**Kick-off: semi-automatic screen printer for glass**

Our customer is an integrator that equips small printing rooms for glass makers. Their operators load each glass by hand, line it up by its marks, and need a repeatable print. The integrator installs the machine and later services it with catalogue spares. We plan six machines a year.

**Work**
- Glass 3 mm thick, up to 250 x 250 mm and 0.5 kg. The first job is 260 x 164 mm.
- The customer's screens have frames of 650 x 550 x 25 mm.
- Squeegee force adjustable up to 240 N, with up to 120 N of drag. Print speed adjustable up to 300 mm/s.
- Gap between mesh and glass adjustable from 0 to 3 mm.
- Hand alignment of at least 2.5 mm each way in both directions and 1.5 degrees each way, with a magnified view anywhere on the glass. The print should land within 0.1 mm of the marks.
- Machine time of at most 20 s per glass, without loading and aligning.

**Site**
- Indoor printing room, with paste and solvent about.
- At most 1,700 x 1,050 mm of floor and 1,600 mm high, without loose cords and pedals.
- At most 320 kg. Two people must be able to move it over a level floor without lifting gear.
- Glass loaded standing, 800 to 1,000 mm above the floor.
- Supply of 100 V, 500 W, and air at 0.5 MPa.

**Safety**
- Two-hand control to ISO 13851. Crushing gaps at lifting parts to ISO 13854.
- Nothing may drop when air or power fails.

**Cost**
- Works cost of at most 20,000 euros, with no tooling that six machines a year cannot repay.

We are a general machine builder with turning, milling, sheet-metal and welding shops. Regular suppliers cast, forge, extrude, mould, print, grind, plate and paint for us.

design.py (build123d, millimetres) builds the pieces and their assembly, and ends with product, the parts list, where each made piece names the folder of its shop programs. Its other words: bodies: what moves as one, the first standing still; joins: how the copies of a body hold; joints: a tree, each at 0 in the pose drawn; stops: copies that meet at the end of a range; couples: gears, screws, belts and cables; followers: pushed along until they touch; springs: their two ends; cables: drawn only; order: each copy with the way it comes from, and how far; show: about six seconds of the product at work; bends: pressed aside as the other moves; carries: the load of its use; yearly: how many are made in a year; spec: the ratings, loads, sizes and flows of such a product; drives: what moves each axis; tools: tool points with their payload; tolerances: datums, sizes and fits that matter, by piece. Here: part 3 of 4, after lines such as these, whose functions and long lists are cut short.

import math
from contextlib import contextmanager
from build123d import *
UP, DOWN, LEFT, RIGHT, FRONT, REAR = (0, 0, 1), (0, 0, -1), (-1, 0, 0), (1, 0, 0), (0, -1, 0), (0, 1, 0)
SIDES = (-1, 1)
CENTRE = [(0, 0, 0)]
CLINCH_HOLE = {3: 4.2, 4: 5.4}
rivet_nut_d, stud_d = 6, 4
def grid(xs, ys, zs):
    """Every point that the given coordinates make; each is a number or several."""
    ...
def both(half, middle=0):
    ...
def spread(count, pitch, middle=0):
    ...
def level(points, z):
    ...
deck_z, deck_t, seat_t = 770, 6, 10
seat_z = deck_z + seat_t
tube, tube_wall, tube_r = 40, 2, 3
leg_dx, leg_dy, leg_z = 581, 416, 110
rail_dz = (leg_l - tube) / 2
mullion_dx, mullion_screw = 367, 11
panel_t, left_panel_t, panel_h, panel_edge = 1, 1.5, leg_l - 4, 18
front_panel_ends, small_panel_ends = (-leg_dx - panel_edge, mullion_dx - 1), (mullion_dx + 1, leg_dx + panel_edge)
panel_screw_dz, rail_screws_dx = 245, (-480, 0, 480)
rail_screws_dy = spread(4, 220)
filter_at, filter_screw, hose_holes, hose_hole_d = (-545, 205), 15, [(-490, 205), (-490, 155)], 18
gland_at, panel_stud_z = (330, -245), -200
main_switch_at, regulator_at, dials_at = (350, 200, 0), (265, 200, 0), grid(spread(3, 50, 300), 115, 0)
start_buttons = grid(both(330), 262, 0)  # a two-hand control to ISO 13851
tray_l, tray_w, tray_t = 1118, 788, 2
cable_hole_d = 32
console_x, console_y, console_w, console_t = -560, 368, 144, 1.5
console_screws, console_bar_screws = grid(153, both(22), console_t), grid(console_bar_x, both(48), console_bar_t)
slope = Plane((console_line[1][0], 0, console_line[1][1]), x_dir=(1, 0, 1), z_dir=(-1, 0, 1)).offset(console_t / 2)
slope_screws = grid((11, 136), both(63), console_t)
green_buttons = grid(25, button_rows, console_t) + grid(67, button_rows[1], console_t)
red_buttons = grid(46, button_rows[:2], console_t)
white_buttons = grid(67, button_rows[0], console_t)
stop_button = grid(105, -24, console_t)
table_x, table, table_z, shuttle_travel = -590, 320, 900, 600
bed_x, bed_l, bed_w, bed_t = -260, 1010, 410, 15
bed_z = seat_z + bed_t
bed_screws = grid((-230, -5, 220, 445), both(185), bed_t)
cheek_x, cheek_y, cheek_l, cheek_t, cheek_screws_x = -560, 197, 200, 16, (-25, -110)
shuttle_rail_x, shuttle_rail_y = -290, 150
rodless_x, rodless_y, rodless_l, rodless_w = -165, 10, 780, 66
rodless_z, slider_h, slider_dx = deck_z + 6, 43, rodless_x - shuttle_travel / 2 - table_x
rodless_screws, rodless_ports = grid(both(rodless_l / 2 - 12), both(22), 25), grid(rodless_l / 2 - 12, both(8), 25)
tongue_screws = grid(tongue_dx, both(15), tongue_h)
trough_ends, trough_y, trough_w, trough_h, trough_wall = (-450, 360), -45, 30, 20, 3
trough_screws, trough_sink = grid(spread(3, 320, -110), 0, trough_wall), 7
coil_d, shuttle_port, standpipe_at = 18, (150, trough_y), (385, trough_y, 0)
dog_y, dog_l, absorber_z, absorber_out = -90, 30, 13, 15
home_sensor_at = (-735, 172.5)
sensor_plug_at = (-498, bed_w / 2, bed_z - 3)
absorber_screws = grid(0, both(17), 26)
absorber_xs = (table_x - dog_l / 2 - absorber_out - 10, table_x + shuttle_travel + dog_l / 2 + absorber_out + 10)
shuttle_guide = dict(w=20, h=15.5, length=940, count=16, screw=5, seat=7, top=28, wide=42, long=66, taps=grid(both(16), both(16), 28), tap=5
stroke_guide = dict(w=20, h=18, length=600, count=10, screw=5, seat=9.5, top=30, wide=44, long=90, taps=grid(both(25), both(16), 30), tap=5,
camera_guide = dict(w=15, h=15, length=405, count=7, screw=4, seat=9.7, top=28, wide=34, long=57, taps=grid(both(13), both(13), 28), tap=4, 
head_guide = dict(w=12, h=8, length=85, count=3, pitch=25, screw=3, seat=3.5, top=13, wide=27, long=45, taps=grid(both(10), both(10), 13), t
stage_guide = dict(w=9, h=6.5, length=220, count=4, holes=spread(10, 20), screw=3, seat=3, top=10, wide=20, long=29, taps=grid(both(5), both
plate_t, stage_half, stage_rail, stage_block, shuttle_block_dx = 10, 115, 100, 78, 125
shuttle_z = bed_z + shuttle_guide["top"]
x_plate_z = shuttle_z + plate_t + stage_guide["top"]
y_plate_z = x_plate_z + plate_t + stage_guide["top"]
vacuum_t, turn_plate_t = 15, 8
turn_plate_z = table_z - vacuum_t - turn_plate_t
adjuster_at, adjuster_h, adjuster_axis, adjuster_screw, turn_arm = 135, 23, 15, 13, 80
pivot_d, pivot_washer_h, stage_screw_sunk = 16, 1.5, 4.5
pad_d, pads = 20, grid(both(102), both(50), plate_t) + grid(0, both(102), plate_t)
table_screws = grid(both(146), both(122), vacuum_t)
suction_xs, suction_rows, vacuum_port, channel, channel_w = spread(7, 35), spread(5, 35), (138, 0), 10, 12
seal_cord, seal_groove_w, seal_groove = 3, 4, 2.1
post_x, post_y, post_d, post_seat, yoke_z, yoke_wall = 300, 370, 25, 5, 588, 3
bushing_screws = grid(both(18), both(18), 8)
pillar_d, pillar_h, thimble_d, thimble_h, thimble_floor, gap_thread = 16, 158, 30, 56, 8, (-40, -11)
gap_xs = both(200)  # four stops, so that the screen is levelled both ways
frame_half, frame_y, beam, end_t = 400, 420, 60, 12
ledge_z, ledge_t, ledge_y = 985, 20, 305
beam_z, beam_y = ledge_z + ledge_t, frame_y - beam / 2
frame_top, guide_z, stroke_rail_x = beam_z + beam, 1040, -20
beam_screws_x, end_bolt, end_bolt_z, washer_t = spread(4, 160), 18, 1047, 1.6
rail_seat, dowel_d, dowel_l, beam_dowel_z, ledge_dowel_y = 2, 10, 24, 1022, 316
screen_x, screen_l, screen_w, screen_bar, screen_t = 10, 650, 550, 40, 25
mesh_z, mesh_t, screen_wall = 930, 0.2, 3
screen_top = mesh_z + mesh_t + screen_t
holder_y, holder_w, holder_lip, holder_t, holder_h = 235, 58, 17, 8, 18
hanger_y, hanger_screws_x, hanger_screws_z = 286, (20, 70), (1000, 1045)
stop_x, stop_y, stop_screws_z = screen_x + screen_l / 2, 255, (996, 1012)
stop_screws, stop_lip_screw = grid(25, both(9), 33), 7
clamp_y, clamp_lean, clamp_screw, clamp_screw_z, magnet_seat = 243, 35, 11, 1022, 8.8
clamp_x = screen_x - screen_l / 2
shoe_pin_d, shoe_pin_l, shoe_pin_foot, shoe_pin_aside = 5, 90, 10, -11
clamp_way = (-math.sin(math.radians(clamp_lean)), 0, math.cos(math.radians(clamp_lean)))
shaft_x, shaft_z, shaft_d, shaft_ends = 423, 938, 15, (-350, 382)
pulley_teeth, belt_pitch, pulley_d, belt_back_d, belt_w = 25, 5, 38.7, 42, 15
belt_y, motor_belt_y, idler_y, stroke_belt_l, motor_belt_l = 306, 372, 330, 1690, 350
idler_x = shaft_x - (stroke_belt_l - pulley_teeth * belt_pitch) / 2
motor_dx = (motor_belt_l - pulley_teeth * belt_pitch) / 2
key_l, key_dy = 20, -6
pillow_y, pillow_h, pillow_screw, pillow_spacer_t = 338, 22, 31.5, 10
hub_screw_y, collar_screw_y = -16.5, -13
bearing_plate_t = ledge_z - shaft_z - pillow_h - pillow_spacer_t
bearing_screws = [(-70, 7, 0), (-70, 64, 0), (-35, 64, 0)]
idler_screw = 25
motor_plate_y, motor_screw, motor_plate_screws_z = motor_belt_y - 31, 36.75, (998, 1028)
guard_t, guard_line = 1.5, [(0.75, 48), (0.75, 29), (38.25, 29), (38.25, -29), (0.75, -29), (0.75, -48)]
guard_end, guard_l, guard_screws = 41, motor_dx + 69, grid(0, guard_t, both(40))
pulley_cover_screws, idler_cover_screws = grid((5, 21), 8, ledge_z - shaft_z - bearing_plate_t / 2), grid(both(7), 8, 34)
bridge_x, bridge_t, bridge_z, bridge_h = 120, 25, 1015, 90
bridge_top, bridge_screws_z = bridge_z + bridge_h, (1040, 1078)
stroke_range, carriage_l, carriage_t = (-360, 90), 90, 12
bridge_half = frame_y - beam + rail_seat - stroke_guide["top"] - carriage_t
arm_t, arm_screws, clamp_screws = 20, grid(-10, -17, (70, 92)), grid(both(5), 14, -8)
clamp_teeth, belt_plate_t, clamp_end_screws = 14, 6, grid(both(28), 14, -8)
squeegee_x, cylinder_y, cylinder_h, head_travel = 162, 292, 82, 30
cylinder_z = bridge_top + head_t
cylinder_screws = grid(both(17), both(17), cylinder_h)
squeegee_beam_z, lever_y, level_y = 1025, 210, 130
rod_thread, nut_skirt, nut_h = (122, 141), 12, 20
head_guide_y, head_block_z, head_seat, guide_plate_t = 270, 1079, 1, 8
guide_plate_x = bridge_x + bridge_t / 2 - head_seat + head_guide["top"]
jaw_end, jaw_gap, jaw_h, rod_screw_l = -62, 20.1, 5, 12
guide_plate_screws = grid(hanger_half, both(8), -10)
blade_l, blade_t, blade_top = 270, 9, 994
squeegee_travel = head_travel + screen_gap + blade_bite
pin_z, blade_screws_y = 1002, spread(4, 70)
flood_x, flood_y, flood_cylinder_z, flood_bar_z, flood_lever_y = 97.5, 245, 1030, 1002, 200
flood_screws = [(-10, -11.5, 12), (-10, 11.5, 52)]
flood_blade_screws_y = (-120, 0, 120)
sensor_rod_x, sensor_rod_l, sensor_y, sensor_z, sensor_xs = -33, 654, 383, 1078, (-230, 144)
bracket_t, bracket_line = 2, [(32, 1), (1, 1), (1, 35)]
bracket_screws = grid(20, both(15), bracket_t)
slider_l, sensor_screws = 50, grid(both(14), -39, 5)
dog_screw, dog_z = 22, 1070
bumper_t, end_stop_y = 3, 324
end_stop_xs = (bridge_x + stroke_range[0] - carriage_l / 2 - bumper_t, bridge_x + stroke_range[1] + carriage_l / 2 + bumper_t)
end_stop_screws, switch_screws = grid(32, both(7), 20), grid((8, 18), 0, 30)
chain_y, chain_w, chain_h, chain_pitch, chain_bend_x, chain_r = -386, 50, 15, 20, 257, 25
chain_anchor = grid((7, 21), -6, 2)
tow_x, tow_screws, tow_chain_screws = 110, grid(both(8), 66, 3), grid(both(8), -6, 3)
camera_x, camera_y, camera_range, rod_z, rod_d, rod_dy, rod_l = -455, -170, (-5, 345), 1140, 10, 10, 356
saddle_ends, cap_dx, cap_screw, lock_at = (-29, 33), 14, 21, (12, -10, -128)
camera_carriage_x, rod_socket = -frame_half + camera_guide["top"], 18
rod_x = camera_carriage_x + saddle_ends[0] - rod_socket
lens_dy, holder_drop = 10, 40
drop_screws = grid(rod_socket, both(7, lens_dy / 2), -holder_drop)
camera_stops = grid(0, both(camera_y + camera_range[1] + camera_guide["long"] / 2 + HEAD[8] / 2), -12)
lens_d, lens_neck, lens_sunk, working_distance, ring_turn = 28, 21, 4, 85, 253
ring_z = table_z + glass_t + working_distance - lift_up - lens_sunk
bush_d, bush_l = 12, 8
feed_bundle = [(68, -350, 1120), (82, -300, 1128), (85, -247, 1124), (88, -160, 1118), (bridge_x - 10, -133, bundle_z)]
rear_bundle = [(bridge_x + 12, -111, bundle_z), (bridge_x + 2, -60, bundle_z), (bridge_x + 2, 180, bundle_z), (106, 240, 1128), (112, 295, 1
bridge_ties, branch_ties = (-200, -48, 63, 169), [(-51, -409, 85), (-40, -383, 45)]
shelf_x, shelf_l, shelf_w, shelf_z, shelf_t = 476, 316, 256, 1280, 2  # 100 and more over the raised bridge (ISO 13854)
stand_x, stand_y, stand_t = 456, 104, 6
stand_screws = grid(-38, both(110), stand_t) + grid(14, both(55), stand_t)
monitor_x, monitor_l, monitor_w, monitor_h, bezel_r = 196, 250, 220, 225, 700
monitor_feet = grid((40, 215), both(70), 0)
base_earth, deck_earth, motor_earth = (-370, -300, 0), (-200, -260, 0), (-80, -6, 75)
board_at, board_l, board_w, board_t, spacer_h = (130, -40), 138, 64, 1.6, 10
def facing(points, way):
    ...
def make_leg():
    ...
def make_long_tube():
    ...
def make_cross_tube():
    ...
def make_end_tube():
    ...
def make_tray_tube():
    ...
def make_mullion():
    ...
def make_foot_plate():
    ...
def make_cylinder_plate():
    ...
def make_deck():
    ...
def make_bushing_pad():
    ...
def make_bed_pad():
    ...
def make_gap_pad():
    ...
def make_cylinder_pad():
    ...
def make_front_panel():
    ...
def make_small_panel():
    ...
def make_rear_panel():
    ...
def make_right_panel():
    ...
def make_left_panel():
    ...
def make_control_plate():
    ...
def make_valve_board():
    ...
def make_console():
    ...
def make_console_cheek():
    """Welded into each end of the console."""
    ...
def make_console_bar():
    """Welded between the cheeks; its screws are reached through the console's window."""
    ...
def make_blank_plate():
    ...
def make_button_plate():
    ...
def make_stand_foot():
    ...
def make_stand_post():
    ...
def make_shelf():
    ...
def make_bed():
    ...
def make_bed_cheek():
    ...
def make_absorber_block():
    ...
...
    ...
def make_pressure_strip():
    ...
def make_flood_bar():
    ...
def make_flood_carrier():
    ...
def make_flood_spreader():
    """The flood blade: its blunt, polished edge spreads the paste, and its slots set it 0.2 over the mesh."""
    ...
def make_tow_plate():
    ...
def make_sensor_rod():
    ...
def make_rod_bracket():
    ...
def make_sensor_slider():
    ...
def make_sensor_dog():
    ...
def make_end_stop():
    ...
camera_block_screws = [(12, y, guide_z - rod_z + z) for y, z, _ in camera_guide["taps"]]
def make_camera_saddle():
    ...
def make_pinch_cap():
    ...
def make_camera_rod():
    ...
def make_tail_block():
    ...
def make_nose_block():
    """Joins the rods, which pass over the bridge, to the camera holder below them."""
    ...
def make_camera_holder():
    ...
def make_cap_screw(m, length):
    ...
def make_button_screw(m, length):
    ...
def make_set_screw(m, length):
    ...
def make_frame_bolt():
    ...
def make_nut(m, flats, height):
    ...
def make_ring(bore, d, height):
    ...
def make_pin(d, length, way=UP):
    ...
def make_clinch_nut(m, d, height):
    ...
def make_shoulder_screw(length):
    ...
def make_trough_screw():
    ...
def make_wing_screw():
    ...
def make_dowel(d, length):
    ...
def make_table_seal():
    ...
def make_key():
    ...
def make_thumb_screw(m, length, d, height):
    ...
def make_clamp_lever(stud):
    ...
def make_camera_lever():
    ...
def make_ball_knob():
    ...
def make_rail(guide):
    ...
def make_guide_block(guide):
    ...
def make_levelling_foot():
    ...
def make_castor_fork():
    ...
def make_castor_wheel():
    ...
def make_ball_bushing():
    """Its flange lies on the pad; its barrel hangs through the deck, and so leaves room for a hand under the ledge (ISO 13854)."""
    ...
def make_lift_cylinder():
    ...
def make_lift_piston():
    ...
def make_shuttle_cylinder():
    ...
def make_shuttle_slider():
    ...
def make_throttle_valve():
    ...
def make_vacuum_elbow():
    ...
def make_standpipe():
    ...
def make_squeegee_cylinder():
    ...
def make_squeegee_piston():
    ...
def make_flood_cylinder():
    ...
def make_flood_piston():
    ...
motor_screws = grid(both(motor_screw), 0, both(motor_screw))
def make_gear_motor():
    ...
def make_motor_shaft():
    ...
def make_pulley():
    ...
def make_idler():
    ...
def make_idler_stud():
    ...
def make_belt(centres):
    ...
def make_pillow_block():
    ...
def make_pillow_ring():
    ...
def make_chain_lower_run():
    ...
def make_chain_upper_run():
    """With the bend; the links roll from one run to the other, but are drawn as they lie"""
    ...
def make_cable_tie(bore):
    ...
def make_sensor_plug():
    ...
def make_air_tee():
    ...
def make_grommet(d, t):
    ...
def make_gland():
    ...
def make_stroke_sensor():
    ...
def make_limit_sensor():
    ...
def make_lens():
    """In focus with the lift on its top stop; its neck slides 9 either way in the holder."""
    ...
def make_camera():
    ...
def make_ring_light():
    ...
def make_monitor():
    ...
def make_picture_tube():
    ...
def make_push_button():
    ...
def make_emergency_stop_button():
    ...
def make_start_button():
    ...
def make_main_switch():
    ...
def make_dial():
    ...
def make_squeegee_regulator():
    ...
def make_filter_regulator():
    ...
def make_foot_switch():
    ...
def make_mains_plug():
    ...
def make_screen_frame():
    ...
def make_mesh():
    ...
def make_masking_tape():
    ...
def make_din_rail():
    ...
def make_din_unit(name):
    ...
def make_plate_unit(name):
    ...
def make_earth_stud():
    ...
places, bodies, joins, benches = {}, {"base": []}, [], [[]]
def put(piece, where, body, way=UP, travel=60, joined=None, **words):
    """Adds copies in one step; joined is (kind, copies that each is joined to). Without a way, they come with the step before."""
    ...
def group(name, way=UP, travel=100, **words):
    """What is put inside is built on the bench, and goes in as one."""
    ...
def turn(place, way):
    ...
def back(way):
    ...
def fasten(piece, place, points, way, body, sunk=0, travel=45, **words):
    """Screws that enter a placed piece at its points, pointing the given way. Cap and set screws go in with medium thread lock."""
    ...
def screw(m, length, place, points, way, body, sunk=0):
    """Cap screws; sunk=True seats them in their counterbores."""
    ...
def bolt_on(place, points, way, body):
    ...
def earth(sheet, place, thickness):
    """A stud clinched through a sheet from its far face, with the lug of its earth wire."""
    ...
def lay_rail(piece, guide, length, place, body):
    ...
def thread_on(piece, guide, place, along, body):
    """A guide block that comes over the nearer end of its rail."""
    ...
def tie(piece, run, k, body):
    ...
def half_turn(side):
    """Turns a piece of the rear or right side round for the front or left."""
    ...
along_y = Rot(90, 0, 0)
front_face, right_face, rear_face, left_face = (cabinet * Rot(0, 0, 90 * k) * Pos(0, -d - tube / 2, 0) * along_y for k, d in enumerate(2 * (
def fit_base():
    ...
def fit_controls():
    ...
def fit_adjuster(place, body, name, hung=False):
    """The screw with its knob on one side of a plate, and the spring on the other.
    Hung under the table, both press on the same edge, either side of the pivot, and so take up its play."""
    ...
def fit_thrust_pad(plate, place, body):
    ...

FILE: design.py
def fit_table():
    bed, rodless, slider = Pos(bed_x, 0, seat_z), Pos(rodless_x, rodless_y, rodless_z), Pos(table_x + slider_dx, rodless_y, rodless_z)
    with group("bed"):
        put("Bed", bed, "base")
        put("Bed cheek", [Pos(cheek_x, y, seat_z) for y in both(cheek_y)], "base", DOWN)
        screw(6, 20, Pos(cheek_x, 0, bed_z), grid(cheek_screws_x, both(cheek_y), 0), DOWN, "base", True)
    screw(6, 16, bed, bed_screws, DOWN, "base", True)
    put("Shuttle cylinder", rodless, "base")
    put("Shuttle slider", slider, "shuttle", None)
    screw(5, 30, rodless, rodless_screws, DOWN, "base")
    put("Throttle valve", [rodless * Pos(p) for p in rodless_ports], "base")
    put("Drive tongue", slider * Pos(0, 0, slider_h), "shuttle")
    screw(5, 16, slider * Pos(0, 0, slider_h), tongue_screws, DOWN, "shuttle", True)
    put("Hose trough", Pos(0, trough_y, bed_z), "base")
    fasten("Trough screw", Pos(0, trough_y, bed_z), trough_screws, DOWN, "base", sunk=0.14)
    for s, x in zip(SIDES, absorber_xs):
        stop = Pos(x, dog_y, bed_z) * half_turn(s)
        put("Absorber block", stop, "base")
        screw(5, 30, stop, absorber_screws, DOWN, "base", True)
        put("Shock absorber", stop * Pos(-10 - absorber_out, 0, absorber_z) * Rot(0, 90, 0), "base", (s, 0, 0))
        put("Absorber nut", stop * Pos(10, 0, absorber_z) * Rot(0, 90, 0), "base", (s, 0, 0))
    sensor = Pos(*home_sensor_at, bed_z - 20) * Rot(0, 0, 90)
    put("Home sensor", sensor, "base")
    screw(3, 16, sensor, switch_screws, DOWN, "base")
    put("Sensor plug", Pos(sensor_plug_at), "base", REAR, joined=("glue", "Bed-1"))
    for y in both(shuttle_rail_y):
        rail = Pos(shuttle_rail_x, y, bed_z)
        lay_rail("Shuttle rail", shuttle_guide, 20, rail, "base")
        for x in reversed(both(shuttle_block_dx, table_x - shuttle_rail_x)):
            thread_on("Shuttle block", shuttle_guide, rail, x, "shuttle")

    shuttle, x_plate, y_plate, turn_plate = (Pos(table_x, 0, z) for z in (shuttle_z, x_plate_z, y_plate_z, turn_plate_z))
    with group("shuttle"):
        put("Shuttle plate", shuttle, "shuttle")
        put("Shuttle dog", shuttle * Pos(0, dog_y, 0), "shuttle", DOWN)
        screw(5, 12, shuttle, grid(both(8), dog_y, plate_t), DOWN, "shuttle", True)
        put("Vacuum elbow", shuttle * Pos(*shuttle_port, 0), "shuttle", DOWN)
        put("Vacuum elbow", shuttle * Pos(*shuttle_port, plate_t) * Rot(180, 0, 0), "shuttle")
        fit_stage_slide(shuttle * Pos(0, 0, plate_t), "shuttle", "x slide", "x knob")
    blocks = [(x + u, y + v, plate_t) for x, y, _ in grid(both(shuttle_block_dx), both(shuttle_rail_y), 0) for u, v, _ in shuttle_guide["taps"]]
    screw(5, 12, shuttle, blocks, DOWN, "shuttle", True)
    with group("x slide"):
        plate = put("X plate", x_plate, "x slide")
        fit_thrust_pad(*plate, x_plate, "x slide")
        fit_stage_slide(x_plate * Pos(0, 0, plate_t) * Rot(0, 0, -90), "x slide", "y slide", "y knob")
    screw(3, 8, x_plate, stage_block_screws, DOWN, "x slide", stage_screw_sunk)
    with group("y slide"):
        plate = put("Y plate", y_plate, "y slide")
        fit_thrust_pad(*plate, y_plate * Rot(0, 0, -90), "y slide")
        fit_thrust_pad(*plate, y_plate * Pos(0, turn_arm, 0), "y slide")
        put("Slide pad", [y_plate * Pos(x, y, z - 2) for x, y, z in pads], "y slide")
        put("Pivot washer", y_plate * Pos(0, 0, -pivot_washer_h), "table", DOWN)
        put("Stage pivot", y_plate, "table", DOWN)
    screw(3, 8, y_plate * Rot(0, 0, 90), stage_block_screws, DOWN, "y slide", stage_screw_sunk)
    with group("turn plate"):
        put("Turn plate", turn_plate, "table")
        put("Vacuum elbow", turn_plate * Pos(*vacuum_port, 0), "table", DOWN)
        fit_adjuster(turn_plate * Pos(0, turn_arm, -adjuster_h), "table", "turn knob", hung=True)
    screw(5, 16, turn_plate, [(0, 0, turn_plate_t)], DOWN, "table")
    with group("table top"):
        top = put("Vacuum plate", turn_plate * Pos(0, 0, turn_plate_t), "table")
        put("Table seal", turn_plate * Pos(0, 0, turn_plate_t + seal_groove - seal_cord / 2), "table", DOWN)
    screw(4, 16, turn_plate * Pos(0, 0, turn_plate_t), table_screws, DOWN, "table", True)
    put("Long strip", Pos(table_x - 2, -98, table_z), "table", joined=("glue", *top))
    put("Short strip", Pos(table_x + 141, 0, table_z), "table", joined=("glue", *top))


def fit_stage_slide(place, body, carried, knob):
    for y in both(stage_rail):
        lay_rail("Stage rail", stage_guide, 10, place * Pos(0, y, 0), body)
        for x in both(stage_block):
            thread_on("Stage block", stage_guide, place * Pos(0, y, 0), x, carried)
    fit_adjuster(place, body, knob)


left_plate, right_plate = Pos(-frame_half, 0, guide_z), Pos(frame_half, 0, guide_z)
motor_at = Pos(shaft_x + motor_dx, motor_plate_y, shaft_z)
clamp_edges, clamp_turn = [Pos(clamp_x, y, screen_top) for y in both(clamp_y)], Rot(0, -clamp_lean, 0)


def fit_shoes(body):
    for edge in clamp_edges:
        with group(f"shoe at {edge.position.Y:g}", back(clamp_way), 25):
            shoe = put("Clamp shoe", edge, body)
            put("Shoe magnet", edge * clamp_turn * Pos(0, 0, magnet_seat), body, clamp_way, joined=("glue", *shoe))
            put("Shoe pin", edge * clamp_turn * Pos(shoe_pin_aside, 0, shoe_pin_foot), body, clamp_way, joined=("press", *shoe))


def fit_frame(body="upper frame"):
    put("Right end plate", right_plate, body)
    put("Motor plate", motor_at, body, RIGHT)
    screw(6, 16, right_plate, motor_plate_screws, RIGHT, body, True)
    for s, side in zip(SIDES, ("Front", "Rear")):
        under = Pos(0, s * beam_y, ledge_z)
        with group(f"{side.lower()} side", LEFT):
            put(f"{side} ledge", under, body)
            put("Lift post", [Pos(x, s * post_y, yoke_z) for x in both(post_x)], body, DOWN)
            screw(8, 20, Pos(0, s * post_y, beam_z), grid(both(post_x), 0, 0), DOWN, body, True)
            put("Gap pillar", [Pos(x, s * post_y, ledge_z - pillar_h) for x in gap_xs], body, DOWN)
            screw(8, 25, Pos(0, s * post_y, beam_z), grid(gap_xs, 0, 0), DOWN, body, True)
            put(f"{side} beam", Pos(0, s * beam_y, beam_z), body)
            screw(8, 25, under, grid(beam_screws_x, 0, 0), UP, body, True)
            rail = Pos(stroke_rail_x, s * (frame_y - beam + rail_seat), guide_z) * Rot(90 * s, 0, 0)
            lay_rail("Stroke rail", stroke_guide, 20, rail, body)
            thread_on("Stroke block", stroke_guide, rail, bridge_x - stroke_rail_x, "bridge")
        bolt_on(right_plate, [p for p in end_bolts(1) if p[1] * s > 0], LEFT, body)
    with group("cross rail", LEFT, 120):
        put("Left end plate", left_plate, body)
        rail = left_plate * Plane((0, 0, 0), x_dir=REAR, z_dir=RIGHT).location
        lay_rail("Camera rail", camera_guide, 20, rail, body)
        thread_on("Camera block", camera_guide, rail, camera_y, "saddle")
        fasten("Stop screw", left_plate, camera_stops, LEFT, body)
        put("Clamp block", clamp_edges, body, RIGHT)
        put("Holder gusset", [Pos(-frame_half, y, mesh_z + holder_h) for y in both(hanger_y)], body, RIGHT)
        screw(6, 16, left_plate, left_plate_screws, RIGHT, body, True)
        fit_shoes(body)
    bolt_on(left_plate, end_bolts(-1), RIGHT, body)
    for s, side in zip(SIDES, ("Front", "Rear")):
        with group(f"{side.lower()} holder", DOWN, 120):
            put(f"{side} holder", Pos(0, s * holder_y, mesh_z), body)
            put("Screen stop", Pos(stop_x, s * stop_y, mesh_z), body)
            screw(5, 40, Pos(stop_x, s * stop_y, mesh_z), stop_screws, DOWN, body)
        screw(5, 30, Pos(-frame_half, s * hanger_y, mesh_z - holder_t), grid(hanger_screws_x, 0, 0), UP, body, True)
    screw(6, 16, right_plate, right_plate_screws, LEFT, body, True)


def lock_pulley(place, body):
    fasten("Set screw M5x6", place, [(0, hub_screw_y, -shaft_d / 2 - 6)], UP, body, travel=20)


def fit_drive(body="upper frame"):
    shaft = Pos(shaft_x, 0, shaft_z)
    for s in SIDES:
        plate = Pos(shaft_x, s * pillow_y, ledge_z - bearing_plate_t)
        put("Bearing plate", plate if s > 0 else plate * Pos(0, 0, bearing_plate_t) * Rot(180, 0, 0), body, DOWN)
        screw(6, 25, plate, [(x, s * y, z) for x, y, z in bearing_screws], UP, body)
        put("Pillow spacer", plate * Pos(0, 0, -pillow_spacer_t), body, DOWN)
    with group("cross shaft", DOWN):
        put("Cross shaft", shaft * along_y, "cross shaft")
        put("Shaft sleeve", shaft * along_y, body, FRONT, 650)
        for s, side in zip(SIDES, ("Front", "Rear")):
            pulley, bearing = (shaft * Pos(0, s * y, 0) * half_turn(s) for y in (belt_y, pillow_y))
            put("Key", pulley * Pos(0, key_dy, 0), "cross shaft", UP, 10)
            put(f"{side} pulley cover", Pos(pulley.position), body, (0, s, 0), 130)
            put("Pulley", pulley, "cross shaft", (0, s, 0), 110)
            lock_pulley(pulley, "cross shaft")
            put("Pillow block", bearing, body, (0, s, 0), 70)
            put("Pillow ring", bearing, "cross shaft", None)
            fasten("Set screw M4x8", bearing, [(0, collar_screw_y, -shaft_d / 2 - 8)], UP, "cross shaft", travel=25)
    screw(6, 25, shaft, grid(both(pillow_screw), both(pillow_y), pillow_h - 6), UP, body)
    for s, side in zip(SIDES, ("front", "rear")):
        screw(4, 16, shaft * Pos(0, s * belt_y, 0), [(x, s * y, z) for x, y, z in pulley_cover_screws], (0, s, 0), body)
        bracket, idler = Pos(idler_x, s * idler_y, ledge_z) * half_turn(s), Pos(idler_x, s * belt_y, shaft_z) * half_turn(s)
        with group(f"{side} idler", DOWN):
            put("Idler bracket", bracket, body)
            put(f"{side.title()} idler cover", Pos(idler.position), body, (0, -s, 0))
            screw(4, 16, idler, idler_cover_screws, REAR, body)
            put("Idler stud", idler, body, (0, -s, 0))
            put("Idler", idler, f"{side} idler", None)
            screw(6, 30, idler, [(0, idler_y + 10 - belt_y, 0)], FRONT, body)
        screw(6, 20, bracket, grid(both(idler_screw), 0, -10), UP, body)
        put("Stroke belt", Pos((shaft_x + idler_x) / 2, s * belt_y, shaft_z), body, in_place="threaded")


def fit_motor(body="upper frame"):
    shaft = Pos(shaft_x, 0, shaft_z)
    put("Gear motor", motor_at * Pos(0, -6, 0), body, FRONT)
    put("Motor shaft", motor_at * Pos(0, -6, 0), "motor shaft", None)
    screw(6, 25, motor_at * Pos(0, 6, 0), motor_screws, FRONT, body)
    pulleys = {"cross shaft": shaft * Pos(0, motor_belt_y, 0), "motor shaft": shaft * Pos(motor_dx, motor_belt_y, 0)}
    for name, pulley in pulleys.items():
        put("Key", pulley * Pos(0, key_dy, 0), name, path=[[0, 0, 6], [0, 80, 0]])
    with group("motor belt", REAR, 90):  # it lies outboard of the bearing, and slides on with its two pulleys
        for name, pulley in pulleys.items():
            put("Pulley", pulley, name)
        put("Motor belt", shaft * Pos(motor_dx / 2, motor_belt_y, 0), body, in_place="wound")
    for name, pulley in pulleys.items():
        lock_pulley(pulley, name)
    with group("belt guard", REAR, 90):
        guard = put("Belt guard", motor_at * Pos(0, 6, 0), body)
        for x, way in ((guard_end, RIGHT), (guard_end - guard_l + guard_t, LEFT)):
            put("Guard end", motor_at * Pos(x, 6, 0) * Plane.YZ.location, body, way, joined=("weld", *guard))
    fasten("Panel screw", motor_at * Pos(0, 6, 0), guard_screws, FRONT, body)
    fasten("Earth stud", motor_at, [motor_earth], REAR, body)


def fit_dowels(body="upper frame"):
    """The bridge, run from end to end, sets the rails' span; then the end bolts are tightened, and the dowel holes reamed through both pieces."""
    for s, plate, name in zip(SIDES, (left_plate, right_plate), ("Left end plate-1", "Right end plate-1")):
        put("Frame dowel", [plate * seat for seat in facing(end_dowels(s), (-s, 0, 0))], body, (s, 0, 0), 30, joined=("press", name))


def fit_yoke(body="upper frame"):
    """The bushings have come down on their posts, and are screwed fast where these hold them."""
    for bushing in places["Ball bushing"]:
        for s in SIDES:
            fasten("Screw M5x16", bushing, [p for p in bushing_screws if p[0] * s > 0], DOWN, "base", path=[[0, 0, 20], [20 * s, 0, 0], [0, math.copysign(120, bushing.position.Y), 0]])
    yoke = Pos(0, 0, yoke_z - tube / 2)
    with group("yoke", DOWN):
        middle = put("Yoke beam", yoke * Rot(0, 0, 90) * along_y, body)
        put("Yoke arm", [yoke * Pos(x, 0, 0) * along_y for x in both(post_x)], body, joined=("weld", *middle))
    fasten("Screw M8x16", Pos(0, 0, yoke_z - yoke_wall), grid(both(post_x), both(post_y), 0), UP, body, travel=60)
    fasten("Screw M10x16", Pos(0, 0, yoke_z - yoke_wall), CENTRE, UP, body, travel=60)


def fit_screen(body="upper frame"):
    backed_off = {f"{piece}-{k}": [round(20 * v, 3) for v in clamp_way] for piece in ("Clamp shoe", "Shoe magnet", "Shoe pin") for k in (1, 2)}
    with group("screen", path=[[-800, 0, 0]], aside=backed_off):
        put("Screen frame", Pos(screen_x, 0, screen_top - screen_t / 2), body)
        mesh = put("Mesh", Pos(screen_x, 0, mesh_z), body, None)
        put("Masking tape", Pos(screen_x, -194, mesh_z + mesh_t), body, joined=("glue", *mesh))
    fasten("Set screw M6x10", Pos(stop_x - stop_lip_screw, 0, screen_top + 10), grid(0, both(stop_y), 0), DOWN, body)
    for edge in clamp_edges:
        put("Clamp spindle", edge * clamp_turn * Pos(0, 0, 177), body, clamp_way, 130)
        put("Ball knob", edge * clamp_turn * Pos(0, 0, 178), body, clamp_way)  # its thread is bonded to the spindle, which is of class 8.8


def fit_head_guide(side, body="squeegee"):
    rail = Plane((bridge_x + bridge_t / 2 - head_seat, side * head_guide_y, bridge_z + bridge_h / 2), x_dir=UP, z_dir=RIGHT).location
    lay_rail("Head rail", head_guide, 10, rail, "bridge")
    thread_on("Head block", head_guide, rail, head_block_z - bridge_z - bridge_h / 2, body)
    plate = Pos(guide_plate_x, side * head_guide_y, squeegee_beam_z)
    put("Guide plate", plate, body, RIGHT)
    screw(3, 8, plate, head_block_screws, LEFT, body, True)
    put("Squeegee hanger", Pos(squeegee_x, side * cylinder_y, squeegee_beam_z) * half_turn(side), body, RIGHT)
    screw(5, 25, Pos(squeegee_x, side * head_guide_y, squeegee_beam_z), guide_plate_screws, LEFT, body)


def fit_bridge(body="bridge"):
    ends = [Pos(bridge_x, s * (bridge_half + carriage_t), guide_z) * half_turn(s) for s in SIDES]
    with group("bridge", UP, 150):
        bar = put("Bridge", Pos(bridge_x, 0, bridge_z), body)
        for s, side, end in zip(SIDES, ("Front", "Rear"), ends):
            put("Bridge end", end, body, (0, s, 0))
            screw(6, 16, end, bridge_screws, FRONT, body, True)
            if s > 0:
                put("Sensor dog", end * Pos(0, 0, dog_z - guide_z), body, REAR)
                screw(4, 20, end, dog_screws, REAR, body)
    for end in ends:
        fasten("Screw M5x12", end, carriage_screws, REAR, body, sunk=5.5, travel=80)
    for s in SIDES:
        arm = Pos(flood_x, s * belt_y, shaft_z + belt_back_d / 2) * half_turn(s)
        put("Belt arm", arm, body, path=[[-40, 0, 0], [0, -60 * s, 0], [0, 0, 160]])
        screw(5, 30, Pos(arm.position), [(x, s * y, z) for x, y, z in arm_screws], RIGHT, body)
        put("Belt plate", arm, body, (0, s, 0), 40)
        put("Belt clamp", arm, body, path=[[0, 0, -5], [0, 40 * s, 0]])
        screw(4, 12, arm, clamp_end_screws, UP, body)
        screw(4, 20, arm, clamp_screws, UP, body)
    with group("flood bar", LEFT):
        put("Flood bar", Pos(flood_x, 0, flood_bar_z), "flood bar")
        for y in both(flood_y):
            put("Flood cylinder", Pos(flood_x, y, flood_cylinder_z), body)
            put("Flood piston", Pos(flood_x, y, flood_cylinder_z), "flood bar", None)
        screw(4, 25, Pos(flood_x, 0, flood_bar_z), grid(0, both(flood_y), 0), UP, "flood bar", True)
        put("Flood carrier", Pos(flood_x, 0, flood_bar_z), "flood bar", DOWN)
        put("Long lever", [Pos(flood_x, y, flood_bar_z + 20) * Rot(0, 0, a) for y, a in zip(both(flood_lever_y), (155, 180))], "flood bar")
        blade = Pos(flood_x - 8, 0, flood_bar_z - 8) * Rot(0, -90, 0)
        put("Flood spreader", blade, "flood bar", LEFT)
        screw(4, 10, blade, grid(0, flood_blade_screws_y[::2], 1.5), DOWN, "flood bar")
        put("Wing screw", blade * Pos(0, 0, 1.5), "flood bar", LEFT)
    for y in both(flood_y):
        screw(4, 30, Pos(flood_x, y, flood_cylinder_z), flood_screws, RIGHT, body)
    for s, side in zip(SIDES, ("Front", "Rear")):
        plate, cylinder = Pos(squeegee_x, s * cylinder_y, bridge_top), Pos(squeegee_x, s * cylinder_y, cylinder_z) * half_turn(s)
        fit_head_guide(s)
        with group(f"{side.lower()} head", UP, 120):
            put(f"{side} head plate", plate, body)
            put("Squeegee cylinder", cylinder, body, UP, 100)
            put("Squeegee piston", cylinder, "squeegee", None)
            screw(5, 90, cylinder, cylinder_screws, DOWN, body)
            put("Depth nut", cylinder * Pos(0, 0, cylinder_h + squeegee_travel), "squeegee")
            put("Depth knob", cylinder * Pos(0, 0, cylinder_h + squeegee_travel + nut_h), "squeegee")
        fasten("Rod screw", Pos(squeegee_x, s * cylinder_y, squeegee_beam_z - rod_screw_l), CENTRE, UP, "squeegee", path=[[0, 0, -35], [50, -50 * s, 0], [0, 0, 250]])
        screw(6, 16, plate, head_screws(s), DOWN, body, True)
    fit_squeegee()
    chain = Pos(0, chain_y, frame_top)
    put("Chain lower run", chain, "upper frame")
    put("Chain upper run", chain, body, None)
    screw(4, 10, chain, chain_anchor, DOWN, "upper frame")
    put("Tow plate", Pos(tow_x, chain_y, cylinder_z), body)
    screw(4, 10, Pos(tow_x, chain_y, cylinder_z), tow_screws + tow_chain_screws, DOWN, body)
    put("Cable tie", [Pos(bridge_x + 2, y, bridge_top) * Rot(0, 0, 90) for y in bridge_ties], body, joined=("glue", *bar))
    put("Air tee", Pos(bridge_x + 12, -133, bridge_top), body, joined=("glue", *bar))


def fit_squeegee(body="squeegee"):
    bar, holder = Pos(squeegee_x, 0, squeegee_beam_z), Pos(squeegee_x, 0, blade_top)
    with group("squeegee", UP, 160):
        put("Squeegee holder", holder, body)
        with group("blade", DOWN):
            backing = put("Pressure strip", holder * Pos(blade_t / 2, 0, -8) * Rot(0, 90, 0), body)
            put("Squeegee", holder, body, LEFT, joined=("glue", *backing))
        fasten("Set screw M5x6", holder, grid(blade_t / 2 + 8, blade_screws_y, -8), LEFT, body)
        put("Pivot fork", bar, body)
        fasten("Pivot screw", Pos(squeegee_x - 20, 0, pin_z), CENTRE, RIGHT, body, travel=60)
        fasten("Pivot nut", Pos(squeegee_x + 20, 0, pin_z), CENTRE, LEFT, body)
        put("Squeegee beam", bar, body)
        screw(5, 30, bar, fork_screws, DOWN, body)
        fasten("Levelling screw", holder, grid(0, both(level_y), 17 + 40), DOWN, body)
    put("Long lever", [bar * Pos(0, y, 20) * Rot(0, 0, a) for y, a in zip(both(lever_y), (70, 0))], body)


def fit_sensors(body="upper frame"):
    for s, x in zip(SIDES, end_stop_xs):
        stop = Pos(x, end_stop_y, beam_z) * half_turn(s)
        name = put("End stop", stop, body, UP, 80)
        screw(5, 25, stop, end_stop_screws, DOWN, body, True)
        put("Bumper", stop * Pos(0, 0, 12) * Rot(0, 90, 0), body, (-s, 0, 0), 10, joined=("glue", *name))
        put("Limit sensor", stop, body)
        screw(3, 16, stop, switch_screws, DOWN, body)
    brackets = [Pos(sensor_rod_x + s * sensor_rod_l / 2, sensor_y, frame_top) * half_turn(s) for s in SIDES]
    with group("sensor rod", REAR):
        put("Sensor rod", Pos(sensor_rod_x - sensor_rod_l / 2, sensor_y, sensor_z) * Rot(0, 90, 0), body)
        for s, x, name, swing, bracket in zip(SIDES, sensor_xs, ("left sensor", "right sensor"), (25, 50), brackets):
            slider = Pos(x, sensor_y, sensor_z)
            put("Sensor slider", slider, name, (s, 0, 0), 200)
            put("Short lever", slider * Pos(0, 0, 16) * Rot(0, 0, swing), name)
            put("Stroke sensor", slider, name, FRONT)
            screw(3, 25, slider, sensor_screws, REAR, name)
            put("Rod bracket", bracket, body, (s, 0, 0))
            screw(4, 10, bracket, [(bracket_t, 0, sensor_z - frame_top)], LEFT, body)
    for bracket in brackets:
        screw(4, 10, bracket, bracket_screws, DOWN, body)
    put("Cable tie", [Pos(x, -frame_y, guide_z) * Rot(90, 0, 0) for x in spread(4, 213, 38)], body, FRONT, joined=("glue", "Front beam-1"))


def fit_camera(body="camera"):
    saddle, nose, holder = Pos(camera_carriage_x, camera_y, rod_z), Pos(rod_x, camera_y, rod_z), Pos(camera_x, camera_y + lens_dy, rod_z - holder_drop)
    with group("saddle", RIGHT, 60):
        housing = put("Camera saddle", saddle, "saddle")
        for x, way in zip(saddle_ends, (LEFT, RIGHT)):
            put("Rod bush", [saddle * seat for seat in facing(grid(x, both(rod_dy), 0), back(way))], "saddle", way, 15, joined=("press", *housing))
    fasten("Screw M4x12", saddle, camera_block_screws, LEFT, "saddle", sunk=4.5)
    fasten("Lock screw", saddle, [(45 - camera_guide["top"], *lock_at[1:])], LEFT, "saddle", travel=70)
    with group("camera", LEFT, 360):
        clamp = put("Camera holder", holder, body)
        put("Nose block", nose, body, RIGHT)
        screw(5, 20, nose, drop_screws, LEFT, body, True)
        put("Camera rod", facing(grid(rod_x, both(rod_dy, camera_y), rod_z), RIGHT), body, RIGHT)
        fasten("Set screw M4x8", nose, grid(rod_socket / 2, both(rod_dy), rod_d / 2 + 8), DOWN, body)
        lens = put("Lens", holder, body, DOWN, joined=("clamp", *clamp))
        put("Camera lever", holder * Plane((-22, 20, 0), x_dir=LEFT, z_dir=REAR).location, body, REAR)
        put("Camera", holder * Pos(0, 0, lens_neck), body)
        put("Ring light", Pos(camera_x, camera_y + lens_dy, ring_z) * Rot(0, 0, ring_turn), body, DOWN, joined=("clamp", *lens))
    put("Tail block", Pos(rod_x + rod_l, camera_y, rod_z), body, RIGHT)
    screw(5, 16, Pos(rod_x + rod_l, camera_y, rod_z), grid(8, both(rod_dy), 0), LEFT, body)
    put("Pinch cap", saddle * Pos(cap_dx, 0, rod_d / 2), "saddle")
    fasten("Thumb screw", saddle, grid(cap_dx + 3, both(cap_screw), rod_d / 2 + 6), DOWN, "saddle")


def fit_consoles(body="base"):
    for s, side in zip(SIDES, ("front", "rear")):
        console = Pos(console_x, s * console_y, deck_z)
        face = console * slope.location
        out = turn(face, UP)
        with group(f"{side} console", LEFT, 200):
            shell = put("Console", console, body)
            put("Clinch nut M3", [face * seat for seat in facing(level(slope_screws, -console_t), DOWN)], body, back(out), 4, joined=("press", *shell))
            cheeks = put("Console cheek", [console * Pos(0, y, 0) * along_y for y in both((console_w - console_t) / 2)], body, DOWN, 130, joined=("weld", *shell))
            put("Console bar", console, body, DOWN, joined=("weld", *cheeks))
        fasten("Panel screw", console, console_screws + console_bar_screws, DOWN, body, travel=120)
        if s > 0:
            put("Blank plate", face, body, out)
        else:
            with group("buttons", out, 50):
                put("Button plate", face, body)
                for name, points in (("Green button", green_buttons), ("Red button", red_buttons), ("White button", white_buttons), ("Emergency stop button", stop_button)):
                    put(name, [face * Pos(p) for p in points], body, out)
                put("Button nut", [face * Pos(p) for p in level(green_buttons + red_buttons + white_buttons, -4)], body, back(out))
                put("Ring nut", face * Pos(level(stop_button, -5)[0]), body, back(out))
        fasten("Console screw", face, slope_screws, DOWN, body, travel=12)


def fit_monitor(body="base"):
    foot = Pos(stand_x, 0, deck_z)
    with group("monitor stand", RIGHT, 340):
        sole = put("Stand foot", foot, body)
        posts = put("Stand post", [Pos(stand_x, y, (deck_z + stand_t + shelf_z - shelf_t) / 2) for y in both(stand_y)], body, joined=("weld", *sole))
        put("Shelf", Pos(shelf_x, 0, shelf_z), body, joined=("weld", *posts))
    for point in stand_screws:
        screw(6, 12, foot, [point], DOWN, body)
    put("Monitor", Pos(monitor_x, 0, shelf_z), body)
    put("Picture tube", Pos(monitor_x, 0, shelf_z + 140), body, None)
    screw(4, 10, Pos(monitor_x, 0, shelf_z - shelf_t), monitor_feet, UP, body)


def fit_ties():
    put("Small cable tie", [Pos(x, y, frame_top) * Rot(0, 0, a) for x, y, a in branch_ties], "upper frame", joined=("glue", "Front beam-1"))
    tie("Bundle tie", feed_bundle, 2, "bridge")
    tie("Bundle tie", rear_bundle, 3, "bridge")


def hang(face, uprights, rails=(), t=panel_t):
    fasten("Panel screw", face, grid(uprights, both(panel_screw_dz), t) + grid(rails, both(rail_dz), t), DOWN, "base")


@contextmanager
def earthed_panel(piece, face, middle=0, t=panel_t):
    """A panel that is fitted out on the bench, and brought up to its face."""
    with group(piece.lower(), turn(face, UP)):
        sheet = put(piece, face, "base")
        earth(*sheet, face * facing([(middle, panel_stud_z, t)], DOWN)[0], t)
        yield sheet


def plain_panel(piece, face, middle=0):
    with earthed_panel(piece, face, middle):
        pass

def fit_end_panels(body="base"):
    plain_panel("Right panel", right_face)
    hang(right_face, both(leg_dy))
    with earthed_panel("Left panel", left_face, t=left_panel_t):
        outside = left_face * Pos(0, 0, left_panel_t)
        put("Main switch", outside * Pos(main_switch_at), body, LEFT)
        put("Dial", [outside * Pos(p) for p in dials_at], body, LEFT)
        put("Start button", [outside * Pos(p) for p in start_buttons], body, LEFT)
        put("Ring nut", [left_face * Pos(p) for p in level([main_switch_at, *dials_at, *start_buttons], -5)], body, RIGHT)
        put("Squeegee regulator", left_face * Pos(regulator_at), body, RIGHT)
        put("Regulator nut", outside * Pos(regulator_at), body, LEFT)
        put("Gland", [outside * Pos(x, gland_at[1], 0) for x in both(gland_at[0])], body, LEFT)
        put("Gland nut", [left_face * Pos(x, gland_at[1], -5) for x in both(gland_at[0])], body, RIGHT)
    hang(left_face, both(leg_dy), rail_screws_dy, left_panel_t)


def fit_side_panels(body="base"):
    with earthed_panel("Front panel", front_face, sum(front_panel_ends) / 2) as sheet:
        put("Hose grommet", [front_face * Pos(*at, panel_t) for at in hose_holes], body, FRONT, joined=("snap", *sheet))
        put("Filter regulator", front_face * Pos(*filter_at, panel_t), body, FRONT)
        screw(4, 10, front_face * Pos(*filter_at, 0), grid(0, both(filter_screw), 0), UP, body)
    hang(front_face, (-leg_dx, mullion_dx - mullion_screw), rail_screws_dx[:2])
    plain_panel("Small panel", front_face, sum(small_panel_ends) / 2)
    hang(front_face, (mullion_dx + mullion_screw, leg_dx), rail_screws_dx[2:])
    plain_panel("Rear panel", rear_face)
    hang(rear_face, both(leg_dx), rail_screws_dx)
    put("Foot switch", Pos(-794, -392, 0) * Rot(0, 0, -25), body)
    put("Mains plug", Pos(-1380, 830, 0), body)


fit_base()
fit_controls()
fit_end_panels()
fit_table()
fit_consoles()
with group("upper frame", UP, 320):
    fit_frame()
    fit_drive()
    fit_bridge()
    fit_dowels()
    fit_sensors()
    put("Ball bushing", [Pos(p) for p in grid(both(post_x), both(post_y), seat_z)], "base", DOWN, 320)
fit_yoke()
fit_screen()
fit_camera()
fit_monitor()
fit_motor()
fit_ties()
fit_side_panels()


def copies(piece, shape):
    return [place * shape for place in places[piece]]


if __name__ == "__main__":
    assembly = Compound(children=[
        *copies("Deck", make_deck()),  # Deck
        *copies("Leg", make_leg()),  # Leg
        *copies("Long tube", make_long_tube()),  # Long tube
        *copies("Cross tube", make_cross_tube()),  # Cross tube
        *copies("End tube", make_end_tube()),  # End tube
        *copies("Tray tube", make_tray_tube()),  # Tray tube
        *copies("Mullion", make_mullion()),  # Mullion
        *copies("Foot plate", make_foot_plate()),  # Foot plate
        *copies("Cylinder plate", make_cylinder_plate()),  # Cylinder plate
        *copies("Bushing pad", make_bushing_pad()),  # Bushing pad
        *copies("Bed pad", make_bed_pad()),  # Bed pad
        *copies("Gap pad", make_gap_pad()),  # Gap pad
        *copies("Cylinder pad", make_cylinder_pad()),  # Cylinder pad
        *copies("Front panel", make_front_panel()),  # Front panel
        *copies("Small panel", make_small_panel()),  # Small panel
        *copies("Rear panel", make_rear_panel()),  # Rear panel
        *copies("Right panel", make_right_panel()),  # Right panel
        *copies("Left panel", make_left_panel()),  # Left panel
        *copies("Control plate", make_control_plate()),  # Control plate
        *copies("Valve board", make_valve_board()),  # Valve board
        *copies("Console", make_console()),  # Console
        *copies("Console cheek", make_console_cheek()),  # Console cheek
        *copies("Console bar", make_console_bar()),  # Console bar
        *copies("Blank plate", make_blank_plate()),  # Blank plate
        *copies("Button plate", make_button_plate()),  # Button plate
        *copies("Stand foot", make_stand_foot()),  # Stand foot
        *copies("Stand post", make_stand_post()),  # Stand post
        *copies("Shelf", make_shelf()),  # Shelf
        *copies("Bed", make_bed()),  # Bed
        *copies("Bed cheek", make_bed_cheek()),  # Bed cheek
        *copies("Absorber block", make_absorber_block()),  # Absorber block
        *copies("Shuttle dog", make_shuttle_dog()),  # Shuttle dog
        *copies("Drive tongue", make_drive_tongue()),  # Drive tongue
        *copies("Hose trough", make_hose_trough()),  # Hose trough
        *copies("Shuttle plate", make_shuttle_plate()),  # Shuttle plate
        *copies("X plate", make_x_plate()),  # X plate
        *copies("Y plate", make_y_plate()),  # Y plate
        *copies("Turn plate", make_turn_plate()),  # Turn plate
        *copies("Vacuum plate", make_vacuum_plate()),  # Vacuum plate
        *copies("Stage pivot", make_stage_pivot()),  # Stage pivot
        *copies("Slide pad", make_slide_pad()),  # Slide pad
        *copies("Screw block", make_screw_block()),  # Screw block
        *copies("Spring block", make_spring_block()),  # Spring block
        *copies("Stage spring", make_stage_spring()),  # Stage spring
        *copies("Adjusting screw", make_adjusting_screw()),  # Adjusting screw
        *copies("Thrust pad", make_thrust_pad()),  # Thrust pad
        *copies("Stage knob", make_stage_knob()),  # Stage knob
        *copies("Long strip", make_long_strip()),  # Long strip
        *copies("Short strip", make_short_strip()),  # Short strip
        *copies("Lift post", make_lift_post()),  # Lift post
        *copies("Yoke arm", make_yoke_arm()),  # Yoke arm
        *copies("Yoke beam", make_yoke_beam()),  # Yoke beam
        *copies("Gap pillar", make_gap_pillar()),  # Gap pillar
        *copies("Gap screw", make_gap_screw()),  # Gap screw
        *copies("Front ledge", make_front_ledge()),  # Front ledge
        *copies("Rear ledge", make_rear_ledge()),  # Rear ledge
        *copies("Front beam", make_front_beam()),  # Front beam
        *copies("Rear beam", make_rear_beam()),  # Rear beam
        *copies("Left end plate", make_left_end_plate()),  # Left end plate
        *copies("Right end plate", make_right_end_plate()),  # Right end plate
        *copies("Front holder", make_front_holder()),  # Front holder
        *copies("Rear holder", make_rear_holder()),  # Rear holder
        *copies("Holder gusset", make_holder_gusset()),  # Holder gusset
        *copies("Screen stop", make_screen_stop()),  # Screen stop
        *copies("Clamp block", make_clamp_block()),  # Clamp block
        *copies("Clamp shoe", make_clamp_shoe()),  # Clamp shoe
        *copies("Cross shaft", make_cross_shaft()),  # Cross shaft
        *copies("Bearing plate", make_bearing_plate()),  # Bearing plate
        *copies("Pillow spacer", make_pillow_spacer()),  # Pillow spacer
        *copies("Front pulley cover", make_front_pulley_cover()),  # Front pulley cover
        *copies("Rear pulley cover", make_rear_pulley_cover()),  # Rear pulley cover
        *copies("Front idler cover", make_front_idler_cover()),  # Front idler cover
        *copies("Rear idler cover", make_rear_idler_cover()),  # Rear idler cover
        *copies("Shaft sleeve", make_shaft_sleeve()),  # Shaft sleeve
        *copies("Idler bracket", make_idler_bracket()),  # Idler bracket
        *copies("Motor plate", make_motor_plate()),  # Motor plate
        *copies("Belt guard", make_belt_guard()),  # Belt guard
        *copies("Guard end", make_guard_end()),  # Guard end
        *copies("Belt arm", make_belt_arm()),  # Belt arm
        *copies("Belt plate", make_belt_plate()),  # Belt plate
        *copies("Belt clamp", make_belt_clamp()),  # Belt clamp
        *copies("Bridge", make_bridge()),  # Bridge
        *copies("Bridge end", make_bridge_end()),  # Bridge end
        *copies("Front head plate", make_front_head_plate()),  # Front head plate
        *copies("Rear head plate", make_rear_head_plate()),  # Rear head plate
        *copies("Depth knob", make_depth_knob()),  # Depth knob
        *copies("Depth nut", make_depth_nut()),  # Depth nut
        *copies("Guide plate", make_guide_plate()),  # Guide plate
        *copies("Squeegee hanger", make_squeegee_hanger()),  # Squeegee hanger
        *copies("Squeegee beam", make_squeegee_beam()),  # Squeegee beam
        *copies("Pivot fork", make_pivot_fork()),  # Pivot fork
        *copies("Squeegee holder", make_squeegee_holder()),  # Squeegee holder
        *copies("Squeegee", make_squeegee()),  # Squeegee
        *copies("Pressure strip", make_pressure_strip()),  # Pressure strip
        *copies("Flood bar", make_flood_bar()),  # Flood bar
        *copies("Flood carrier", make_flood_carrier()),  # Flood carrier
        *copies("Flood spreader", make_flood_spreader()),  # Flood spreader
        *copies("Tow plate", make_tow_plate()),  # Tow plate
        *copies("Sensor rod", make_sensor_rod()),  # Sensor rod
        *copies("Rod bracket", make_rod_bracket()),  # Rod bracket
        *copies("Sensor slider", make_sensor_slider()),  # Sensor slider
        *copies("Sensor dog", make_sensor_dog()),  # Sensor dog
        *copies("End stop", make_end_stop()),  # End stop
        *copies("Camera saddle", make_camera_saddle()),  # Camera saddle
        *copies("Pinch cap", make_pinch_cap()),  # Pinch cap
        *copies("Camera rod", make_camera_rod()),  # Camera rod
        *copies("Tail block", make_tail_block()),  # Tail block
        *copies("Nose block", make_nose_block()),  # Nose block
        *copies("Camera holder", make_camera_holder()),  # Camera holder
        *copies("Panel screw", make_button_screw(4, 8)),  # Panel screw
        *copies("Console screw", make_button_screw(3, 6)),  # Console screw
        *copies("Set screw M4x8", make_set_screw(4, 8)),  # Set screw M4x8
        *copies("Set screw M5x6", make_set_screw(5, 6)),  # Set screw M5x6
        *copies("Set screw M6x10", make_set_screw(6, 10)),  # Set screw M6x10
        *copies("Frame bolt", make_frame_bolt()),  # Frame bolt
        *copies("Frame washer", make_ring(8.4, 16, washer_t)),  # Frame washer
        *copies("Foot nut", make_nut(16, 24, 14.8)),  # Foot nut
        *copies("Gap nut", make_nut(12, 18, 6)),  # Gap nut
        *copies("Absorber nut", make_nut(10, 16, 5)),  # Absorber nut
        *copies("Screw clip", make_ring(5, 11, 0.7)),  # Screw clip
        *copies("Stop screw", make_cap_screw(8, 12)),  # Stop screw
        *copies("Pivot screw", make_shoulder_screw(40)),  # Pivot screw
        *copies("Rod screw", make_shoulder_screw(rod_screw_l)),  # Rod screw
        *copies("Trough screw", make_trough_screw()),  # Trough screw
        *copies("Frame dowel", make_dowel(dowel_d, dowel_l)),  # Frame dowel
        *copies("Shoe pin", make_dowel(shoe_pin_d, shoe_pin_l)),  # Shoe pin
        *copies("Rod bush", make_ring(rod_d + 0.05, bush_d, bush_l)),  # Rod bush
        *copies("Pivot nut", make_nut(6, 10, 7)),  # Pivot nut
        *copies("Pivot washer", make_ring(16.5, 23, pivot_washer_h)),  # Pivot washer
        *copies("Table seal", make_table_seal()),  # Table seal
        *copies("Shoe magnet", make_pin(6, 3)),  # Shoe magnet
        *copies("Rivet nut", make_ring(4, rivet_nut_d, 9)),  # Rivet nut
        *copies("Clinch nut M3", make_clinch_nut(3, 6.3, 1.5)),  # Clinch nut M3
        *copies("Clinch nut M4", make_clinch_nut(4, 7.9, 2)),  # Clinch nut M4
        *copies("Board spacer", make_ring(3, CLINCH_HOLE[3], tray_t + spacer_h)),  # Board spacer
        *copies("Sheet earth stud", make_pin(stud_d, 10)),  # Sheet earth stud
        *copies("Earth lug", make_ring(4.3, 9, 2)),  # Earth lug
        *copies("Earth nut", make_nut(4, 7, 3.2)),  # Earth nut
        *copies("Clamp spindle", make_pin(10, 165, DOWN)),  # Clamp spindle
        *copies("Bumper", make_pin(10, bumper_t, DOWN)),  # Bumper
        *copies("Key", make_key()),  # Key
        *copies("Thumb screw", make_thumb_screw(4, 16, 14, 9)),  # Thumb screw
        *copies("Wing screw", make_wing_screw()),  # Wing screw
        *copies("Lock screw", make_thumb_screw(6, 45, 16, 9)),  # Lock screw
        *copies("Levelling screw", make_thumb_screw(6, 40, 30, 15)),  # Levelling screw
        *copies("Long lever", make_clamp_lever(30)),  # Long lever
        *copies("Short lever", make_clamp_lever(12)),  # Short lever
        *copies("Camera lever", make_camera_lever()),  # Camera lever
        *copies("Ball knob", make_ball_knob()),  # Ball knob
        *copies("Shuttle rail", make_rail(shuttle_guide)),  # Shuttle rail
        *copies("Shuttle block", make_guide_block(shuttle_guide)),  # Shuttle block
        *copies("Stroke rail", make_rail(stroke_guide)),  # Stroke rail
        *copies("Stroke block", make_guide_block(stroke_guide)),  # Stroke block
        *copies("Camera rail", make_rail(camera_guide)),  # Camera rail
        *copies("Camera block", make_guide_block(camera_guide)),  # Camera block
        *copies("Head rail", make_rail(head_guide)),  # Head rail
        *copies("Head block", make_guide_block(head_guide)),  # Head block
        *copies("Stage rail", make_rail(stage_guide)),  # Stage rail
        *copies("Stage block", make_guide_block(stage_guide)),  # Stage block
        *copies("Levelling foot", make_levelling_foot()),  # Levelling foot
        *copies("Castor fork", make_castor_fork()),  # Castor fork
        *copies("Castor wheel", make_castor_wheel()),  # Castor wheel
        *copies("Ball bushing", make_ball_bushing()),  # Ball bushing
        *copies("Lift cylinder", make_lift_cylinder()),  # Lift cylinder
        *copies("Lift piston", make_lift_piston()),  # Lift piston
        *copies("Shuttle cylinder", make_shuttle_cylinder()),  # Shuttle cylinder
        *copies("Shuttle slider", make_shuttle_slider()),  # Shuttle slider
        *copies("Shock absorber", make_pin(10, 55)),  # Shock absorber
        *copies("Throttle valve", make_throttle_valve()),  # Throttle valve
        *copies("Vacuum elbow", make_vacuum_elbow()),  # Vacuum elbow
        *copies("Standpipe", make_standpipe()),  # Standpipe
        *copies("Squeegee cylinder", make_squeegee_cylinder()),  # Squeegee cylinder
        *copies("Squeegee piston", make_squeegee_piston()),  # Squeegee piston
        *copies("Flood cylinder", make_flood_cylinder()),  # Flood cylinder
        *copies("Flood piston", make_flood_piston()),  # Flood piston
        *copies("Gear motor", make_gear_motor()),  # Gear motor
        *copies("Motor shaft", make_motor_shaft()),  # Motor shaft
        *copies("Pulley", make_pulley()),  # Pulley
        *copies("Idler", make_idler()),  # Idler
        *copies("Idler stud", make_idler_stud()),  # Idler stud
        *copies("Stroke belt", make_belt(shaft_x - idler_x)),  # Stroke belt
        *copies("Motor belt", make_belt(motor_dx)),  # Motor belt
        *copies("Pillow block", make_pillow_block()),  # Pillow block
        *copies("Pillow ring", make_pillow_ring()),  # Pillow ring
        *copies("Chain lower run", make_chain_lower_run()),  # Chain lower run
        *copies("Chain upper run", make_chain_upper_run()),  # Chain upper run
        *copies("Cable tie", make_cable_tie(18.6)),  # Cable tie
        *copies("Small cable tie", make_cable_tie(10.4)),  # Small cable tie
        *copies("Bundle tie", make_ring(14, 16.4, 3)),  # Bundle tie
        *copies("Air tee", make_air_tee()),  # Air tee
        *copies("Grommet", make_grommet(cable_hole_d, deck_t)),  # Grommet
        *copies("Hose grommet", make_grommet(hose_hole_d, panel_t)),  # Hose grommet
        *copies("Gland", make_gland()),  # Gland
        *copies("Gland nut", make_nut(16, 22, 5)),  # Gland nut
        *copies("Stroke sensor", make_stroke_sensor()),  # Stroke sensor
        *copies("Limit sensor", make_limit_sensor()),  # Limit sensor
        *copies("Home sensor", make_limit_sensor()),  # Home sensor
        *copies("Sensor plug", make_sensor_plug()),  # Sensor plug
        *copies("Lens", make_lens()),  # Lens
        *copies("Camera", make_camera()),  # Camera
        *copies("Ring light", make_ring_light()),  # Ring light
        *copies("Monitor", make_monitor()),  # Monitor
        *copies("Picture tube", make_picture_tube()),  # Picture tube
        *copies("Green button", make_push_button()),  # Green button
        *copies("Red button", make_push_button()),  # Red button
        *copies("White button", make_push_button()),  # White button
        *copies("Emergency stop button", make_emergency_stop_button()),  # Emergency stop button
        *copies("Start button", make_start_button()),  # Start button
        *copies("Button nut", make_ring(16, 19, 4)),  # Button nut
        *copies("Main switch", make_main_switch()),  # Main switch
        *copies("Dial", make_dial()),  # Dial
        *copies("Regulator nut", make_ring(39, 50, 6)),  # Regulator nut
        *copies("Ring nut", make_ring(22, 28, 5)),  # Ring nut
        *copies("Filter regulator", make_filter_regulator()),  # Filter regulator
        *copies("Foot switch", make_foot_switch()),  # Foot switch
        *copies("Mains plug", make_mains_plug()),  # Mains plug
        *copies("Screen frame", make_screen_frame()),  # Screen frame
        *copies("Mesh", make_mesh()),  # Mesh
        *copies("Masking tape", make_masking_tape()),  # Masking tape
        *copies("DIN rail", make_din_rail()),  # DIN rail
        *copies("Terminal block", make_din_unit("Terminal block")),  # Terminal block
        *copies("Breaker", make_din_unit("Breaker")),  # Breaker
        *copies("Contactor", make_din_unit("Contactor")),  # Contactor
        *copies("Safety relay", make_din_unit("Safety relay")),  # Safety relay
        *copies("Two-hand relay", make_din_unit("Two-hand relay")),  # Two-hand relay
        *copies("Power supply", make_din_unit("Power supply")),  # Power supply
        *copies("Controller", make_din_unit("Controller")),  # Controller
        *copies("Speed controller", make_plate_unit("Speed controller")),  # Speed controller
        *copies("Valve manifold", make_plate_unit("Valve manifold")),  # Valve manifold
        *copies("Ejector", make_plate_unit("Ejector")),  # Ejector
        *copies("Dump valve", make_plate_unit("Dump valve")),  # Dump valve
        *copies("Head check valve", make_plate_unit("Head check valve")),  # Head check valve
        *copies("Squeegee regulator", make_squeegee_regulator()),  # Squeegee regulator
        *copies("Lamp house", make_plate_unit("Lamp house")),  # Lamp house
        *copies("Line generator", make_plate_unit("Line generator")),  # Line generator
        *copies("Earth stud", make_earth_stud()),  # Earth stud
        *copies("Earth bar", make_plate_unit("Earth bar")),  # Earth bar
        *copies("Screw M3x8", make_cap_screw(3, 8)),  # Screw M3x8
        *copies("Screw M3x10", make_cap_screw(3, 10)),  # Screw M3x10
        *copies("Screw M3x16", make_cap_screw(3, 16)),  # Screw M3x16
        *copies("Screw M3x25", make_cap_screw(3, 25)),  # Screw M3x25
        *copies("Screw M4x10", make_cap_screw(4, 10)),  # Screw M4x10
        *copies("Screw M4x12", make_cap_screw(4, 12)),  # Screw M4x12
        *copies("Screw M4x16", make_cap_screw(4, 16)),  # Screw M4x16
        *copies("Screw M4x20", make_cap_screw(4, 20)),  # Screw M4x20
        *copies("Screw M4x25", make_cap_screw(4, 25)),  # Screw M4x25
        *copies("Screw M4x30", make_cap_screw(4, 30)),  # Screw M4x30
